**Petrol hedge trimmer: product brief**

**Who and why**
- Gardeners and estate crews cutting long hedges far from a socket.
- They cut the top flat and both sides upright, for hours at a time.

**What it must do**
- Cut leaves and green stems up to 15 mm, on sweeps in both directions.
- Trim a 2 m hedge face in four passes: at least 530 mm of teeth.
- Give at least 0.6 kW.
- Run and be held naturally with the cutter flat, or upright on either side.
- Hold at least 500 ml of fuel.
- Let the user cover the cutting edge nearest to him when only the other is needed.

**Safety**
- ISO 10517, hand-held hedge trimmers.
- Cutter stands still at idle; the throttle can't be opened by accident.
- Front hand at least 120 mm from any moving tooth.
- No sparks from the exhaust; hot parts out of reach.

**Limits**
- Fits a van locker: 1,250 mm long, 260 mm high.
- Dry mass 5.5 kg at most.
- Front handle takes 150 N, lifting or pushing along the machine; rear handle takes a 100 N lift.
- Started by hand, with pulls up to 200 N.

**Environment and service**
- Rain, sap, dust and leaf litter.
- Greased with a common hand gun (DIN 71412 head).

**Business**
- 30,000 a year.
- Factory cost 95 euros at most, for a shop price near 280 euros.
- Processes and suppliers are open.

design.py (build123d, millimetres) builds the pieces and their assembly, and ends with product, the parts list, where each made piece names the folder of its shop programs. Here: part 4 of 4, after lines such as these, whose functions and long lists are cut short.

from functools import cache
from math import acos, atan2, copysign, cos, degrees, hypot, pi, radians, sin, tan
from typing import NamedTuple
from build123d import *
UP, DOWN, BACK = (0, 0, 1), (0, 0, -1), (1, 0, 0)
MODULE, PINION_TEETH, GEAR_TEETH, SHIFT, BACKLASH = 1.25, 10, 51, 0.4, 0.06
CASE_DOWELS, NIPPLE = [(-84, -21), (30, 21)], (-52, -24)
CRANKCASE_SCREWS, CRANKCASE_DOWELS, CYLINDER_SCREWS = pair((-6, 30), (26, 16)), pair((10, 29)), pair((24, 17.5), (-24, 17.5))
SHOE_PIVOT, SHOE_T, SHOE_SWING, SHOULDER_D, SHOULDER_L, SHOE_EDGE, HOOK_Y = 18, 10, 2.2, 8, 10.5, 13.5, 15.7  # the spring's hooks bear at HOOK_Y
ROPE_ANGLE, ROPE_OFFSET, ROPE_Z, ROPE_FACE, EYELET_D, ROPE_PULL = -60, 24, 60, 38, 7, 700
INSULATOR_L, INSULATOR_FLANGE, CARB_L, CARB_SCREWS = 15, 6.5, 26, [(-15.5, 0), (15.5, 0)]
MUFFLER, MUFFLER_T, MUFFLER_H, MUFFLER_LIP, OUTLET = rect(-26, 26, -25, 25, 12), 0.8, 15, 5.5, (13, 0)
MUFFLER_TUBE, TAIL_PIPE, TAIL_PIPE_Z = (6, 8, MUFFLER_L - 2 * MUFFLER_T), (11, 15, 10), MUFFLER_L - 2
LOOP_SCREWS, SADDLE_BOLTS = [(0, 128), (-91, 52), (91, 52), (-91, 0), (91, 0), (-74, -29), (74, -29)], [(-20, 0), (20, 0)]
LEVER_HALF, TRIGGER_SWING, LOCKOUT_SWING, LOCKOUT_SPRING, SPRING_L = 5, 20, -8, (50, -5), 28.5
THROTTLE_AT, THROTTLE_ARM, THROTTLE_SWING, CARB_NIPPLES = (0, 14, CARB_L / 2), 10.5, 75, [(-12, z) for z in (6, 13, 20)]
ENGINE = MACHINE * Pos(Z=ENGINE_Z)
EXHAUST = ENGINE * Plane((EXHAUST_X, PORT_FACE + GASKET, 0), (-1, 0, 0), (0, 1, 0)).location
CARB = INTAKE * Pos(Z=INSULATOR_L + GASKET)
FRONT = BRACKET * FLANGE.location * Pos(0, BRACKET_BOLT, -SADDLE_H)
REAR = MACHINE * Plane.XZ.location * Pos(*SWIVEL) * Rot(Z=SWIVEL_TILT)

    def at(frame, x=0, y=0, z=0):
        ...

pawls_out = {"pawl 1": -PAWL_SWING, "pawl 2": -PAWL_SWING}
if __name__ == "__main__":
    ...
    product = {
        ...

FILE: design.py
        "tolerances": {name: {"features": [{"at": [x, y, 3 * s], "size": "H7", "position": 0.02} for x, y in dowels]} for name, s, dowels in (
            ("Gear case", 1, CASE_DOWELS), ("Gear cover", -1, CASE_DOWELS), ("Upper crankcase", 1, CRANKCASE_DOWELS), ("Lower crankcase", -1, CRANKCASE_DOWELS))},
        "spec": {
            "size": [1140, None, 235], "grams": 5500, "use": "held, outdoor", "rpm": 7500,
            "hot": {"Cylinder-1": 180, "Inner muffler shell-1": 300, "Outer muffler shell-1": 300, "Tail pipe-1": 300},
            "work": [{"drive": "drum", "by": "motor", "out": "gear", "travel": 360 * PINION_TEETH / GEAR_TEETH, "newtons": 4000, "rated": 950},  # N mm; the motor is the engine, through its clutch
                     {"drive": "trigger", "by": "finger", "out": "throttle", "travel": THROTTLE_SWING}],
            "loads": [{"joint": "drum", "newton_metres": 1}, {"on": "Front loop shell-1", "newtons": 150, "way": UP, "at": at(FRONT, *LOOP_SCREWS[0])},
                      {"on": "Near handle shell-1", "newtons": 100, "way": UP, "at": at(REAR, 110, 75)}],
            "flows": [{"of": "air", "in": at(CARB, z=CARB_L - 1), "out": at(ENGINE, -24, 12, 0), "open": {"crank": 0}, "shut": {"crank": 180}, "bore": 8},  # air with petrol and oil in it
                      {"of": "exhaust gas", "in": at(ENGINE, -24, 12, 0), "out": at(EXHAUST, *OUTLET, TAIL_PIPE_Z + TAIL_PIPE[2] + 6), "open": {"crank": 180}, "shut": {"crank": 0}, "bore": 4}],
        },
        "show": [
            {"move": {"rope": 150, "crank": -150 * 180 / pi / ROPE_OFFSET}, "seconds": 0.7},
            {"move": pawls_out, "seconds": 0.1},
            {"move": {"rope": 0, "crank": -1080}, "seconds": 0.6},
            {"move": {"lockout": LOCKOUT_SWING, "crank": -1440}, "seconds": 0.3, "steady": True},
            {"move": {"trigger": TRIGGER_SWING, "shoe 1": -SHOE_SWING, "shoe 2": -SHOE_SWING, "crank": -2160}, "seconds": 0.5, "steady": True},
            {"move": {"crank": -2160 - 7344, "drum": -7344}, "seconds": 4, "steady": True},
        ],
    }
